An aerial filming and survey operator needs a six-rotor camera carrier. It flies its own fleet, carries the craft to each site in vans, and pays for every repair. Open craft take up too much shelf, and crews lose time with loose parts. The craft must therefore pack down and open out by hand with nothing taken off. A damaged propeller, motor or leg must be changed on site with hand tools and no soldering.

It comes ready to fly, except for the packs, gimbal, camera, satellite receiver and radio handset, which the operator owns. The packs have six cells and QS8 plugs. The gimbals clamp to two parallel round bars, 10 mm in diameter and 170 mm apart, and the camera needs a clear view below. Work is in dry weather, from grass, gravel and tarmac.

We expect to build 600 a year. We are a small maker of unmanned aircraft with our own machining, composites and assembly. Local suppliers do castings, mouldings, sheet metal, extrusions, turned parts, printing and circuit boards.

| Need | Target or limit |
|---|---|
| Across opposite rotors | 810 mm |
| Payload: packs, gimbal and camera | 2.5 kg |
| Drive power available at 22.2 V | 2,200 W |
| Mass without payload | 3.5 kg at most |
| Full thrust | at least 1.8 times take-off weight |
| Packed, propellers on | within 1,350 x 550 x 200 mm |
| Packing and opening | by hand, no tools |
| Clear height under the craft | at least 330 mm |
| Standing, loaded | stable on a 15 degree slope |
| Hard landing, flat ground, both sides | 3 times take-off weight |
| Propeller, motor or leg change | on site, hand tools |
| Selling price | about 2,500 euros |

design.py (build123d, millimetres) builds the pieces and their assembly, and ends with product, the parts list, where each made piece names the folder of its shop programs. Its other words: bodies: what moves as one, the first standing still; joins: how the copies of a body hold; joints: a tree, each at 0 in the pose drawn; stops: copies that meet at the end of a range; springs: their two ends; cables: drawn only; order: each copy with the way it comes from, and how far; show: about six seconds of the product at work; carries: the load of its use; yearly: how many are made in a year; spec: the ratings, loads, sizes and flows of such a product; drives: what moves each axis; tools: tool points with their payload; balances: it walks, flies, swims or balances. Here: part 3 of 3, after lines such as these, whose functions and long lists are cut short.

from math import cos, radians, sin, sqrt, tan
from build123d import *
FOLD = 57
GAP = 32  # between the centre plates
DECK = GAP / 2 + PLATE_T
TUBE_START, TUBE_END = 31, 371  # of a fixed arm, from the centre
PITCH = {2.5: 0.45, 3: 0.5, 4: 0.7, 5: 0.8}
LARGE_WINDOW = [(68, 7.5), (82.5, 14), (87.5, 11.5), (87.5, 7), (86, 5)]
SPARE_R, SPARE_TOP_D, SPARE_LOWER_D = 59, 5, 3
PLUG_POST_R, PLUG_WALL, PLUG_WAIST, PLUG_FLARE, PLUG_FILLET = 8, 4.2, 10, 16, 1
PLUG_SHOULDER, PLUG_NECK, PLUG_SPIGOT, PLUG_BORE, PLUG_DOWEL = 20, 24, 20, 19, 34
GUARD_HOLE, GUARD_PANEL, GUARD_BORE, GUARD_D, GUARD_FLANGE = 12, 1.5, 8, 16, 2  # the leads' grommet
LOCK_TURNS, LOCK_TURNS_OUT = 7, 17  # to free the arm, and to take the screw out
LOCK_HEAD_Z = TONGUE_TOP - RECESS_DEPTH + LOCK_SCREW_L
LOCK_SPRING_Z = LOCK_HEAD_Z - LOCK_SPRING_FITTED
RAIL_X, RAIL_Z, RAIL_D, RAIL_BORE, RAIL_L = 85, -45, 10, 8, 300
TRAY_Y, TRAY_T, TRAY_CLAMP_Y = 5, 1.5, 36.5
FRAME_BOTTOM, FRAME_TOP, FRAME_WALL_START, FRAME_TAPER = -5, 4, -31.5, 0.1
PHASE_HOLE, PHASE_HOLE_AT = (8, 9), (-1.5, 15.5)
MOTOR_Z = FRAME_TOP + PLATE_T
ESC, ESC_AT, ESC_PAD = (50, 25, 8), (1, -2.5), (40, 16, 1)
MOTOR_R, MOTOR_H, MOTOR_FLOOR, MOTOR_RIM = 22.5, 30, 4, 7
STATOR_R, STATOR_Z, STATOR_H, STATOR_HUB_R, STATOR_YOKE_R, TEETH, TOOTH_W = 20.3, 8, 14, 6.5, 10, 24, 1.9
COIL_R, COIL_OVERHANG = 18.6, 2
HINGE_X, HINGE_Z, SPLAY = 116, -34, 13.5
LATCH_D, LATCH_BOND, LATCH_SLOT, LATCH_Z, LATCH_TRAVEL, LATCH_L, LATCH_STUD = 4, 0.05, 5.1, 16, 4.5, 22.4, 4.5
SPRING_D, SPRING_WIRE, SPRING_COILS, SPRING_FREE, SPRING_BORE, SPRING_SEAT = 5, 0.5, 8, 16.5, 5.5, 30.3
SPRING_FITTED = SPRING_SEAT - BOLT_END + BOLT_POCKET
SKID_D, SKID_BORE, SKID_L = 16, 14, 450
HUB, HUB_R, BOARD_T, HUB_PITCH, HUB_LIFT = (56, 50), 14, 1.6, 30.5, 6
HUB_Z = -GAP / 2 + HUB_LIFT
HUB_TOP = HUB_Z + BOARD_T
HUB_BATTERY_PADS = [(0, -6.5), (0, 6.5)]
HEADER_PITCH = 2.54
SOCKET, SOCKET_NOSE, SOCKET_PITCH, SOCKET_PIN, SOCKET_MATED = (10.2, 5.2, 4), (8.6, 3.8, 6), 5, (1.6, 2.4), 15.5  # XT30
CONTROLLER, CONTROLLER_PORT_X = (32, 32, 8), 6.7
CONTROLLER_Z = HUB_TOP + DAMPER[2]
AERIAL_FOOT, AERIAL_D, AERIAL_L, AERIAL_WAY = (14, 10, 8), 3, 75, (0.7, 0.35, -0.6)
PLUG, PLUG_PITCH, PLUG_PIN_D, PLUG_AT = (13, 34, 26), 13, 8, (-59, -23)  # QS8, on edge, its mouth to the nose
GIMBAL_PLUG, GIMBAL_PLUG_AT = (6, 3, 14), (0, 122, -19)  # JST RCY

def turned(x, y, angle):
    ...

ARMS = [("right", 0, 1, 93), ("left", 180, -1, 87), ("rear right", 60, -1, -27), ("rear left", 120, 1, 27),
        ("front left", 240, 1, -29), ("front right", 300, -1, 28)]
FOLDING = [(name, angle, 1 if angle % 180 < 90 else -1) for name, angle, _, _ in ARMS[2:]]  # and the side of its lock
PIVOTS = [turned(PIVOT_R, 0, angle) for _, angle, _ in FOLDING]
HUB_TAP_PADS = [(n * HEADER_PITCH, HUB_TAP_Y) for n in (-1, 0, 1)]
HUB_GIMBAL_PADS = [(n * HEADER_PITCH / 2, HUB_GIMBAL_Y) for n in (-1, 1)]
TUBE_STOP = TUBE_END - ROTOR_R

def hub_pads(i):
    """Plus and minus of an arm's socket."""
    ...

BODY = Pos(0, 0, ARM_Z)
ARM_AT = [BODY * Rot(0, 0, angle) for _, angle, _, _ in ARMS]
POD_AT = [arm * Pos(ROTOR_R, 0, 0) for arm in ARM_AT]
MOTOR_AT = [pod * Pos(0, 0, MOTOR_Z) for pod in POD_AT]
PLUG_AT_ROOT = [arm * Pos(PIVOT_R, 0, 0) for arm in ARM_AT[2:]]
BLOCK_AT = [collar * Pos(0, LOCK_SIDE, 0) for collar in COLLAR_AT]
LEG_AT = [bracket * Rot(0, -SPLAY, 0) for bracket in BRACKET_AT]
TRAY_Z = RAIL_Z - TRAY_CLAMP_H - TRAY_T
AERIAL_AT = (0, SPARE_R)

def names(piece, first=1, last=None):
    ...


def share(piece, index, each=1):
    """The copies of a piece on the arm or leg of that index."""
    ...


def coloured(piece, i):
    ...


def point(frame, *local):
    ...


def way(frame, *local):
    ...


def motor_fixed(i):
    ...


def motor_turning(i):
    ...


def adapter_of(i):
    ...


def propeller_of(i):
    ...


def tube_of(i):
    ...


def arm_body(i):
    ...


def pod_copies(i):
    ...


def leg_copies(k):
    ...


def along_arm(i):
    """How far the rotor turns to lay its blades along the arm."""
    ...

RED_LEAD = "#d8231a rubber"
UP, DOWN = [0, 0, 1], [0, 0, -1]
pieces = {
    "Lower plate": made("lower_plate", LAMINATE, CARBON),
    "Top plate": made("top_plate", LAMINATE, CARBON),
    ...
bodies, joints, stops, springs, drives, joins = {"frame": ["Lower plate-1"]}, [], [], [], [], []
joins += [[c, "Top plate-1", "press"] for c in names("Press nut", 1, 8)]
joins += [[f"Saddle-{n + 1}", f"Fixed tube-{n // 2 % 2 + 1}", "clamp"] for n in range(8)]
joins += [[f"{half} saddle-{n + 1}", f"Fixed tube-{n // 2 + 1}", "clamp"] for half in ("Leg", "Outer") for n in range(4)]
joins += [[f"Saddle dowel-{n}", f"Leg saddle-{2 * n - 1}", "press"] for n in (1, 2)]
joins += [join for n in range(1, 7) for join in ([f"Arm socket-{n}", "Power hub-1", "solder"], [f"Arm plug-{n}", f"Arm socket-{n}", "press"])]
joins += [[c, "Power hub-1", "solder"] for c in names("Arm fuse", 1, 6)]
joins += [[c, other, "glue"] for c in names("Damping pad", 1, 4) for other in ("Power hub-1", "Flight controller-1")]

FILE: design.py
joins += [[c, other, "tie"] for c in names("Plug tie", 1, 2) for other in ("Lower plate-1", "Battery plug-1")]
RAIL_OF = (1, 2, 2, 1)
joins += [[f"Rail clamp-{n + 1}", f"Rail-{RAIL_OF[n]}", "clamp"] for n in range(4)]
joins += [join for n in range(4) for join in ([f"Rail grommet-{n + 1}", f"Rail-{RAIL_OF[n]}", "press"], [f"Rail grommet-{n + 1}", f"Rail hanger-{n + 1}", "snap"])]

for k, (name, angle, side) in enumerate(FOLDING):
    i, fixed = k + 2, 0 if cos(radians(angle)) > 0 else 1
    bodies[f"{name} arm"] = [tube_of(i), *pod_copies(i), *[f"{piece}-{k + 1}" for piece in ("Root plug", "Lead grommet", "Plug dowel", "Lock collar", "Collar dowel")]]
    bodies[f"{name} lock"] = share("Lock screw", k)
    joins += [[f"Root plug-{k + 1}", tube_of(i), "glue"], [f"Plug dowel-{k + 1}", f"Root plug-{k + 1}", "press"], [f"Lead grommet-{k + 1}", f"Root plug-{k + 1}", "snap"],
              [f"Lock collar-{k + 1}", tube_of(i), "glue"], [f"Collar dowel-{k + 1}", f"Lock collar-{k + 1}", "press"]]
    springs.append({"copy": f"Lock spring-{k + 1}", "from": ["frame", point(BLOCK_AT[k], 0, 0, LOCK_SPRING_Z)], "to": [f"{name} lock", point(BLOCK_AT[k], 0, 0, LOCK_HEAD_Z)]})
    joints += [
        {"name": f"{name} lock", "type": "screw", "on": "frame", "moves": f"{name} lock", "at": point(BLOCK_AT[k], 0, 0, GAP / 2), "axis": UP,
         "pitch": PITCH[5], "range": [0, 360 * LOCK_TURNS_OUT], "comes_out": True},
        {"name": f"{name} fold", "type": "hinge", "on": "frame", "moves": f"{name} arm", "at": point(PLUG_AT_ROOT[k], 0, 0, 0), "axis": [0, 0, -side],
         "range": [0, FOLD], "holds_by": [f"Lock screw-{k + 1}", f"Lock collar-{k + 1}"],
         "after": {f"{name} lock": 360 * LOCK_TURNS, f"{name} rotor": along_arm(i), f"{ARMS[fixed][0]} rotor": along_arm(fixed)}}]
    stops += [{"joint": f"{name} fold", "at": 0, "between": [f"Lock collar-{k + 1}", f"Lock block-{k + 1}"]},
              {"joint": f"{name} fold", "at": FOLD, "between": [f"Lock collar-{k + 1}", f"Saddle-{2 * fixed + 2}"]}]

for i, (name, _, sense, _) in enumerate(ARMS):
    bodies[f"{name} rotor"] = [*motor_turning(i), adapter_of(i), propeller_of(i), *share("Propeller screw", i, 2)]
    joints.append({"name": f"{name} rotor", "type": "hinge", "on": arm_body(i), "moves": f"{name} rotor", "at": point(MOTOR_AT[i], 0, 0, MOTOR_H / 2), "axis": [0, 0, sense]})
    # 320 rpm/V is 0.03 N m/A: 12 A steady, 17 A at full thrust, 7,100 rpm unloaded at 22.2 V
    drives.append({"joint": f"{name} rotor", "by": [f"Motor stator-{i + 1}", f"Motor magnet ring-{i + 1}"], "rated": 0.35, "peak": 0.5, "speed": 7100 * 6, "brake": False})
    joins += [[c, coloured("Pod body", i), "press"] for c in share("Insert", i, 6)]
    joins += [[coloured(half, i), tube_of(i), "clamp"] for half in ("Pod body", "Pod cap")]
    joins += [[f"Foam tape-{i + 1}", f"{other}-{i + 1}", "glue"] for other in ("Controller plate", "Speed controller")]
    joins += [[c, f"Controller plate-{i + 1}", "tie"] for c in share("Cable tie", i, 2)]

for k, leg in enumerate(LEG_AT):
    name, n = ARMS[k][0], k + 1
    bodies[f"{name} leg"] = leg_copies(k)
    bodies[f"{name} latch"] = [f"Latch bolt-{n}", f"Latch pin-{n}", *share("Latch knob", k, 2)]
    joins += [[f"Leg tube-{n}", f"Leg fork-{n}", "glue"], [f"Leg tube-{n}", f"Tee-{n}", "glue"], [f"Tee-{n}", f"Skid-{n}", "clamp"],
              [f"Latch pin-{n}", f"Latch bolt-{n}", "glue"],
              [f"Front skid cap-{n}", f"Skid-{n}", "press"], [f"Rear skid cap-{n}", f"Skid-{n}", "press"]]  # stretched on by hand
    joints += [
        {"name": f"{name} leg", "type": "hinge", "on": "frame", "moves": f"{name} leg", "at": point(leg, 0, 0, 0), "axis": way(leg, 0, -1, 0),
         "range": [0, 90 - SPLAY], "after": {f"{name} latch": LATCH_TRAVEL}, "holds_by": [f"Latch bolt-{n}", f"Leg bracket-{n}"], "lifted": True},
        {"name": f"{name} latch", "type": "slide", "on": f"{name} leg", "moves": f"{name} latch", "at": point(leg, 0, 0, -LATCH_Z), "axis": way(leg, 0, 0, -1),
         "range": [0, LATCH_TRAVEL]}]
    stops += [{"joint": f"{name} leg", "at": end, "between": [f"Leg fork-{n}", f"Leg bracket-{n}"]} for end in (0, 90 - SPLAY)]
    stops += [{"joint": f"{name} latch", "at": 0, "between": [f"Latch bolt-{n}", f"Leg bracket-{n}"]},
              {"joint": f"{name} latch", "at": LATCH_TRAVEL, "between": [f"Latch pin-{n}", f"Leg fork-{n}"]}]
    springs.append({"copy": f"Latch spring-{n}", "from": [f"{name} leg", point(leg, 0, 0, -SPRING_SEAT)],
                    "to": [f"{name} latch", point(leg, 0, 0, SPRING_FITTED - SPRING_SEAT)]})


# Each motor: its own 40 A speed controller, its limit set to 17 A, fed from a keyed socket behind a 30 A fuse on the hub by two 16 AWG leads in the arm tube; three phase leads to the winding.
# Each speed controller takes its throttle by a twisted lead from the flight controller's rear sockets. There are no brakes, encoders or fans.
# Flight controller: 22.2 V, 0.1 A behind a 1 A fuse, and the divided battery voltage, from the hub's tap; it carries the sensors, the receiver and the only 5 V regulator.
# Receiver: two coaxial leads through the lower plate's rear window to the aerial. GNSS and compass are the owner's, and plug into the flight controller.
# Gimbal plug: 22.2 V behind a 2 A fuse on the hub, by two 22 AWG leads through the lower plate's rear window.
# Stop: motors held off from plugging in until armed at the handset, radio disarm and lost-link failsafe in the flight controller; the pack's plug, pulled toward the nose, cuts all drives.
# The pack is the owner's. The common motor rail has no fuse, since one that blew would drop the craft: each arm has its own, the speed controllers limit their current
# and the flight controller lands at 3.5 V a cell. The propellers have no guards.
# Each throttle lead is three twisted cores with a keyed plug, drawn as one round lead
# Supply and phase leads have 3.5 bullet plugs at the speed controller, plus and minus of opposite sex, drawn as plain lead
def station(body, frame, place, heading):
    return [body, point(frame, *place), way(frame, *heading)]


def on_frame(*stations):
    return [station("frame", BODY, *place_and_heading) for place_and_heading in stations]


SNAKE, SNAKE_START, SNAKE_STEP = 8, 65, 50  # the leads lie in waves in a folding tube: 13 of slack for the 10 that folding moves them
ON_POST = PLUG_POST_R + 1.6
MATED_Z = HUB_TOP + SOCKET_MATED
PORT_Z = [CONTROLLER_Z + (n + 0.5) * HEADER_PITCH for n in range(3)]


def way_down(i, depth):
    """Where an arm's lead comes down inside the centre ring, so far from the centre, and its heading there."""
    x, y = (1 if v > 0 else -1 for v in turned(1, 0, ARMS[i][1]))
    return ((x * depth, 0, GAP / 2 - 1), (x * 0.7, 0, -1)) if i < 2 else ((x * (abs(PIVOTS[0][0]) - ON_POST), y * depth, GAP / 2 - 1), (0, y * 0.3, -1))


def down_the_arm(i, y, z, level):
    """From the body's centre to the speed controller; a folding arm's leads lie on its post, on the lock's side, and pass the grommet at that level."""
    body, pod = arm_body(i), POD_AT[i]
    if i < 2:
        root = [station(body, ARM_AT[i], (TUBE_START + 4, y, z + 5), (1, 0, -0.1))]
    else:
        side, plug = FOLDING[i - 2][2], PLUG_AT_ROOT[i - 2]
        root = [station(holder, plug, (*turned(0, side * ON_POST, side * angle), level), (*turned(1, 0, side * angle), 0)) for holder, angle in (("frame", 25), (body, -40))]
        root += [station(body, plug, (PLUG_SHOULDER + GUARD_PANEL / 2, 0, level), (1, -0.2 * side, 0))]
        root += [station(body, plug, (SNAKE_START + k * SNAKE_STEP, -side * (-1) ** k * SNAKE, level), (1, 0, 0)) for k in range(5)]
    return root + [station(body, pod, (TUBE_STOP - 6, y, z), (1, 0, 0)), station(body, pod, (ESC_AT[0] - ESC[0] / 2, y, z), (1, 0, 0))]


cables = []
SIGNAL_ORDER = (5, 0, 4, 1, 2, 3)  # each arm's place in the bundle
SIGNAL_ARCH = (51, 53, 42, 40, 54, 56)
SIGNAL_LOOPS = (114, 116, 118, 113, 117, 115)  # their spare length lies between the rear locks
POWER_ARCH = [(21, 21), (21, 21), (28, 25), (30, 35), (28, 25), (30, 35)]  # of plus and minus
SPARE_LOOP = (13, -104)  # the flight controller's supply leads lie in a loop between the front locks

for i, (_, angle, _, _) in enumerate(ARMS):
    for pad, finish, y, level, depth, arch in zip(hub_pads(i), (RED_LEAD, "black rubber"), (1.5, -1.5), (0.3, -2.5), (19.5, 16.5), POWER_ARCH[i]):
        (x1, y1, z1), heading = way_down(i, depth if i > 1 else 19)
        y1 += 0 if i > 1 else turned(0, y, angle)[1]
        cables.append({"d": 2.8, "finish": finish, "through": [*on_frame(
            ((*pad, MATED_Z), UP), (((pad[0] + x1) / 2, (pad[1] + y1) / 2, arch), (x1 - pad[0], y1 - pad[1], 0)), ((x1, y1, z1), heading)),
            *down_the_arm(i, y, -3, level)]})
    x, (down, heading) = (SIGNAL_ORDER[i] - 2.5) * HEADER_PITCH, way_down(i, 22.5)
    port = (CONTROLLER_PORT_X if x > 0 else -CONTROLLER_PORT_X, CONTROLLER[1] / 2 + 1, PORT_Z[SIGNAL_ORDER[i] % 3])
    window_y, far = (LARGE_WINDOW[0][0] + LARGE_WINDOW[-1][0]) / 2, SIGNAL_LOOPS[i]
    cables.append({"d": 2.2, "finish": ("#e8c020 rubber", "#e06a1c rubber")[i % 2], "through": [*on_frame(
        (port, (0, 1, 0)), ((port[0], HUB[1] * 0.7, port[2]), (0, 1, 0)), ((x, window_y - 10, -8), (0, 1, -0.2)),
        ((2.4 * x, far - 10, -12), (0, 1, 0)), ((2.7 * x, far, -2), UP), ((2.2 * x, far - 10, 8), (0, -1, 0)), ((x, window_y, DECK), UP),
        (((x + down[0]) / 2, (window_y + down[1]) / 2, SIGNAL_ARCH[i]), (down[0] - x, down[1] - window_y, 0)), (down, heading)),
        *down_the_arm(i, 0, 0.3, 2.8)]})
    for n, (past_y, past_z) in zip((-1, 0, 1), ((11.4, -3), (13.9, -3.5), (15, -6.5))):  # phase leads: down through both plates, along the frame, round inside the nose
        y, end, end_y = PHASE_HOLE_AT[1] + 2.5 * n, ESC_AT[0] + ESC[0] / 2, ESC_AT[1] - 3.5 - 2.5 * n
        cables.append({"d": 2.2, "finish": RED_LEAD, "through": [station(arm_body(i), POD_AT[i], place, heading) for place, heading in (
            ((PHASE_HOLE_AT[0] - 1, y, MOTOR_Z + STATOR_Z - COIL_OVERHANG), DOWN), ((PHASE_HOLE_AT[0] - 1, y, FRAME_TOP), DOWN), ((6, y, -4), (1, 0, 0)),
            ((end, past_y, past_z), (1, 0, 0)), ((end + 11 + 2.5 * n, (past_y + end_y) / 2, -3.5), (0, -1, 0)), ((end, end_y, -3.5), (-1, 0, 0)))]})
for n, (x, y), finish in zip((-1, 1), HUB_BATTERY_PADS, (RED_LEAD, "black rubber")):
    z, back = n * PLUG_PITCH / 2 - DECK - PLUG[2] / 2, PLUG_AT[1] + PLUG[1] / 2
    cables.append({"d": 6.3, "finish": finish, "through": on_frame(
        ((x, y, HUB_Z), DOWN), ((x, y, -DECK), DOWN), ((-5.5, y + 19, -46), (-0.65, 1, -0.5)), ((-32 + 2 * n, 32 + 8 * n, n - 47), (-1, 0, 0.3)),
        ((PLUG_AT[0], back, z), (0, -1, 0)))})
for n, (x, y), finish in zip((-1, 0, 1), HUB_TAP_PADS, (RED_LEAD, "black rubber", "black rubber")):
    wide, far, low, z = SPARE_LOOP[0] - n, SPARE_LOOP[1] + 2 * n, 1 - GAP / 2, PORT_Z[n + 1]
    cables.append({"d": 1.6, "finish": finish, "through": on_frame(
        ((x, y, HUB_Z), DOWN), ((x, y + low - HUB_Z, low), (0, -1, 0)), ((x - 2, y - 35, low + 2), (0, -1, 0.1)), ((-wide, far + wide, -8), (0, -1, 0)),
        ((0, far, -6 + 2 * n), (1, 0, 0)), ((wide, far + wide, -2 + 2 * n), (0, 1, 0)), ((CONTROLLER_PORT_X, -HUB[1] * 0.7, z), (0, 1, 0)),
        ((CONTROLLER_PORT_X, -CONTROLLER[1] / 2 - 1, z), (0, 1, 0)))})
for (x, y), finish in zip(HUB_GIMBAL_PADS, (RED_LEAD, "black rubber")):
    low, (_, plug_y, plug_z) = 0.8 - GAP / 2, GIMBAL_PLUG_AT
    cables.append({"d": 1.4, "finish": finish, "through": on_frame(
        ((x, y, HUB_Z), DOWN), ((x, y + HUB_Z - low, low), (0, 1, 0)), ((0.6 * x + 4.5, SPARE_R, low), (0, 1, 0)), ((0.6 * x + 4.5, LARGE_WINDOW[0][0] + 2, low), (0, 1, 0)),
        ((x + 6, 84, -22), (0.3, 1, -0.5)), ((20 + x, 120, -32), (0, 1, 0)), ((10, plug_y + 12 + x, -32), (-1, 0, 0)), ((-x, plug_y, plug_z), UP))})
for n in (-1, 1):
    x, foot_y, foot_z = 1.2 * n, AERIAL_AT[1] + AERIAL_FOOT[1] / 2, -DECK - AERIAL_FOOT[2] * 0.7
    cables.append({"d": 1.2, "finish": "black rubber", "through": on_frame(
        ((n * (CONTROLLER_PORT_X + HEADER_PITCH), CONTROLLER[1] / 2, PORT_Z[0]), (0, 1, -0.4)), ((n * CONTROLLER_PORT_X, HUB[1] * 0.7, -8), (-0.3 * n, 1, -0.2)),
        ((x, foot_y - 10, -11.5), (0, 1, 0)), ((x, foot_y + 4, -11.5), (0, 1, 0)),
        ((x, foot_y + 10, -DECK), DOWN), ((x, foot_y, foot_z), (0, -1, 0)))})


def put(copies, coming_from=UP, travel=60):
    return {"put": [copies] if isinstance(copies, str) else copies, "from": coming_from, "travel": travel}


order = [{"put": ["Lower plate-1"]}]
for n, ends in enumerate(((1, 4), (2, 3)), 1):
    steps = [{"put": [f"Rail-{n}"]}]
    for k, end in zip(ends, ([0, 1, 0], [0, -1, 0])):
        steps += [put(f"Rail clamp-{k}", end, RAIL_L / 2),
                  {"group": f"hanger {k}", "steps": [{"put": [f"Rail hanger-{k}"]}, put(f"Rail grommet-{k}", end, 20)]}, put(f"@hanger {k}", end, 80)]
    order += [{"group": f"rail {n}", "steps": steps}, put(f"@rail {n}", DOWN)]
order += [
    put(names("Hanger screw", 1, 8)),
    put(names("Hub standoff", 1, 4)), put(names("Standoff nut", 1, 4), DOWN, 15),
    {"group": "hub", "steps": [{"put": ["Power hub-1"]}, put(names("Arm socket", 1, 6), UP, 15), put(names("Arm fuse", 1, 6), UP, 15)]}, put("@hub"), put(names("Hub screw", 1, 4)),
    put(names("Damping pad", 1, 4)), put("Flight controller-1"), put("Aerial-1", DOWN), put("Aerial screw-1"),
    put("Battery plug-1", DOWN), {"put": names("Plug tie", 1, 2), "in_place": "tied"}]
for n in (1, 2):
    order += [{"group": f"pinned saddle {n}", "steps": [{"put": [f"Leg saddle-{2 * n - 1}"]}, put(f"Saddle dowel-{n}", UP, 20)]},
              put(f"@pinned saddle {n}"), put(f"Leg saddle-{2 * n}")]
order += [
    put(names("Leg bracket", 1, 2), DOWN), put(names("Bracket screw", 1, 8), DOWN),
    put(names("Clamp screw", 1, 8), DOWN), put(names("Saddle", 1, 4)), put(names("Fixed tube", 1, 2)), put(names("Saddle", 5, 8)), put(names("Outer saddle", 1, 4)),
    put(names("Outer clamp screw", 1, 4)), put(names("Pivot sleeve", 1, 4)), put(names("Disc spring", 1, 4)), put(names("Pivot shim", 1, 4)), put(names("Thrust washer", 1, 4))]
for k, (name, _, side) in enumerate(FOLDING):
    n, inward = k + 1, way(PLUG_AT_ROOT[k], -1, 0, 0)
    order += [
        {"group": f"{name} root", "steps": [{"put": [f"Root plug-{n}"]}, put(f"Lead grommet-{n}", way(PLUG_AT_ROOT[k], 1, 0, 0), 30)]},
        {"group": f"{name} arm", "steps": [
            {"put": [f"Folding tube-{n}"]}, put(f"Lock collar-{n}", inward, 70), put(f"Collar dowel-{n}", UP, 10),
            put(f"@{name} root", inward, 30), put(f"Plug dowel-{n}", UP, 10)]},
        put(f"@{name} arm"), put(f"Lock block-{n}", way(PLUG_AT_ROOT[k], 1, 0, 0))]
order += [
    put(names("Thrust washer", 5, 8)), put(names("Pivot shim", 5, 8)), put(names("Disc spring", 5, 8)), put(names("Block screw", 1, 8), DOWN),
    {"group": "top", "steps": [{"put": ["Top plate-1"]}, put(names("Press nut", 1, 8), DOWN, 10)]}, put("@top"),
    put(names("Clamp nut", 1, 8)), put(names("Block screw", 9, 16)), put(names("Outer clamp screw", 5, 8)),
    put("Centre ring-1"), put(names("Pivot bolt", 1, 4)), put(names("Pivot nut", 1, 4), DOWN, 15),  # the ring drops over the tightened nuts
    put(names("Lock spring", 1, 4)), put(names("Lock screw", 1, 4)),
    put(names("Plate spacer", 1, 8)), put(names("Battery plate", 1, 2)), put(names("Plate screw", 1, 8))]
for k, leg in enumerate(LEG_AT):
    n, down, outward, inward, aft, fore = k + 1, way(leg, 0, 0, -1), way(leg, 1, 0, 0), way(leg, -1, 0, 0), way(leg, 0, 1, 0), way(leg, 0, -1, 0)
    up, lower, upper = way(leg, 0, 0, 1), 2 * n - 1, 2 * n
    order += [
        {"group": f"foot {n}", "steps": [
            {"put": [f"Tee-{n}"]}, put(f"Skid-{n}", aft, SKID_L / 2 + 30), put(f"Tee bolt-{lower}", inward, 40), put(f"Tee nut-{lower}", outward, 10),
            put(f"Front skid cap-{n}", [0, -1, 0], 40), put(f"Rear skid cap-{n}", [0, 1, 0], 40)]},
        {"group": f"leg {n}", "steps": [
            {"put": [f"Leg fork-{n}"]}, put(f"Latch spring-{n}", up, 40), put(f"Latch bolt-{n}", up, 40), put(f"Latch pin-{n}", aft, 35),
            put(f"Latch knob-{2 * n - 1}", fore, 10), put(f"Latch knob-{2 * n}", aft, 10),
            put(f"Leg tube-{n}", down, 30), put(f"Fork bolt-{n}", outward, 40), put(f"Fork nut-{n}", inward, 10),
            put(f"@foot {n}", down, 30), put(f"Tee bolt-{upper}", inward, 40), put(f"Tee nut-{upper}", outward, 10)]},
        put(f"@leg {n}", down, 40), put(f"Hinge pin-{n}", aft, 30),
        *[put(f"{piece}-{copy}", side, 12) for copy, side in ((2 * n - 1, fore), (2 * n, aft)) for piece in ("Hinge washer", "Hinge screw")]]
order += [put(names("Arm plug", 1, 6)), put("Gimbal plug-1", [0, 1, 0]),  # it hangs on its leads
          put("Battery tray-1", DOWN, 30), put(names("Tray screw", 1, 8), DOWN, 30)]
for i, (name, _, _, _) in enumerate(ARMS):
    body = coloured("Pod body", i)
    order += [
        {"group": f"{name} pod", "steps": [{"put": [body]}, put(share("Insert", i, 6), DOWN, 10)]}, put(f"@{name} pod", DOWN, 40), put(coloured("Pod cap", i)),
        {"group": f"{name} controller", "steps": [
            {"put": share("Controller plate", i)}, put(share("Foam tape", i), DOWN, 15), put(share("Speed controller", i), DOWN, 15),
            {"put": share("Cable tie", i, 2), "in_place": "tied"}]},
        put(f"@{name} controller"), put(share("Nose spacer", i, 2)),
        {"group": f"{name} motor", "steps": [
            {"put": share("Motor plate", i)}, put(motor_fixed(i) + motor_turning(i)), put(share("Motor screw", i, 4), DOWN, 15)]},
        put(f"@{name} motor"), put(share("Cap screw", i, 2)), put(share("Pod screw", i, 2)), put(share("Nose screw", i, 2))]
order += [put([adapter_of(i) for i in range(6)]), put([propeller_of(i) for i in range(6)]), put(names("Propeller screw", 1, 12))]


def every(kind, value, among=ARMS):
    return {f"{arm[0]} {kind}": value for arm in among}


show = [
    {"move": every("rotor", 1080), "seconds": 2, "steady": True},
    {"move": {**{f"{arm[0]} rotor": 1080 + along_arm(i) for i, arm in enumerate(ARMS)}, **every("lock", 360 * LOCK_TURNS, FOLDING),
              **every("latch", LATCH_TRAVEL, ARMS[:2])}, "seconds": 0.7},
    {"move": {**every("fold", FOLD, FOLDING), **every("leg", 90 - SPLAY, ARMS[:2])}, "seconds": 1.4},
    {"move": {**every("fold", 0, FOLDING), **every("leg", 0, ARMS[:2])}, "seconds": 1.4},
    {"move": {**every("lock", 0, FOLDING), **every("latch", 0, ARMS[:2])}, "seconds": 0.5},
    {"move": every("rotor", 2160), "seconds": 1.2, "steady": True},
]

product = {
    "name": "Folding carbon hexacopter, 810 mm",
    "yearly": 600,
    "pieces": pieces, "bodies": bodies, "joins": joins, "joints": joints, "stops": stops, "springs": springs,
    "drives": drives, "cables": cables, "order": order, "show": show,
    "balances": True,
    "tools": [{"on": "Battery tray-1", "at": point(BODY, 0, TRAY_Y, TRAY_Z), "payload_kg": 2.5}],
    "carries": [{"on": names("Rail", 1, 2), "newtons": 25}],
    # The mass is an estimate: the 1,020 g frame, 470 g of legs, rails and tray, and six drives of 205 g.
    "spec": {"grams": 2720, "volts": 22.2, "watts": 2200},
}
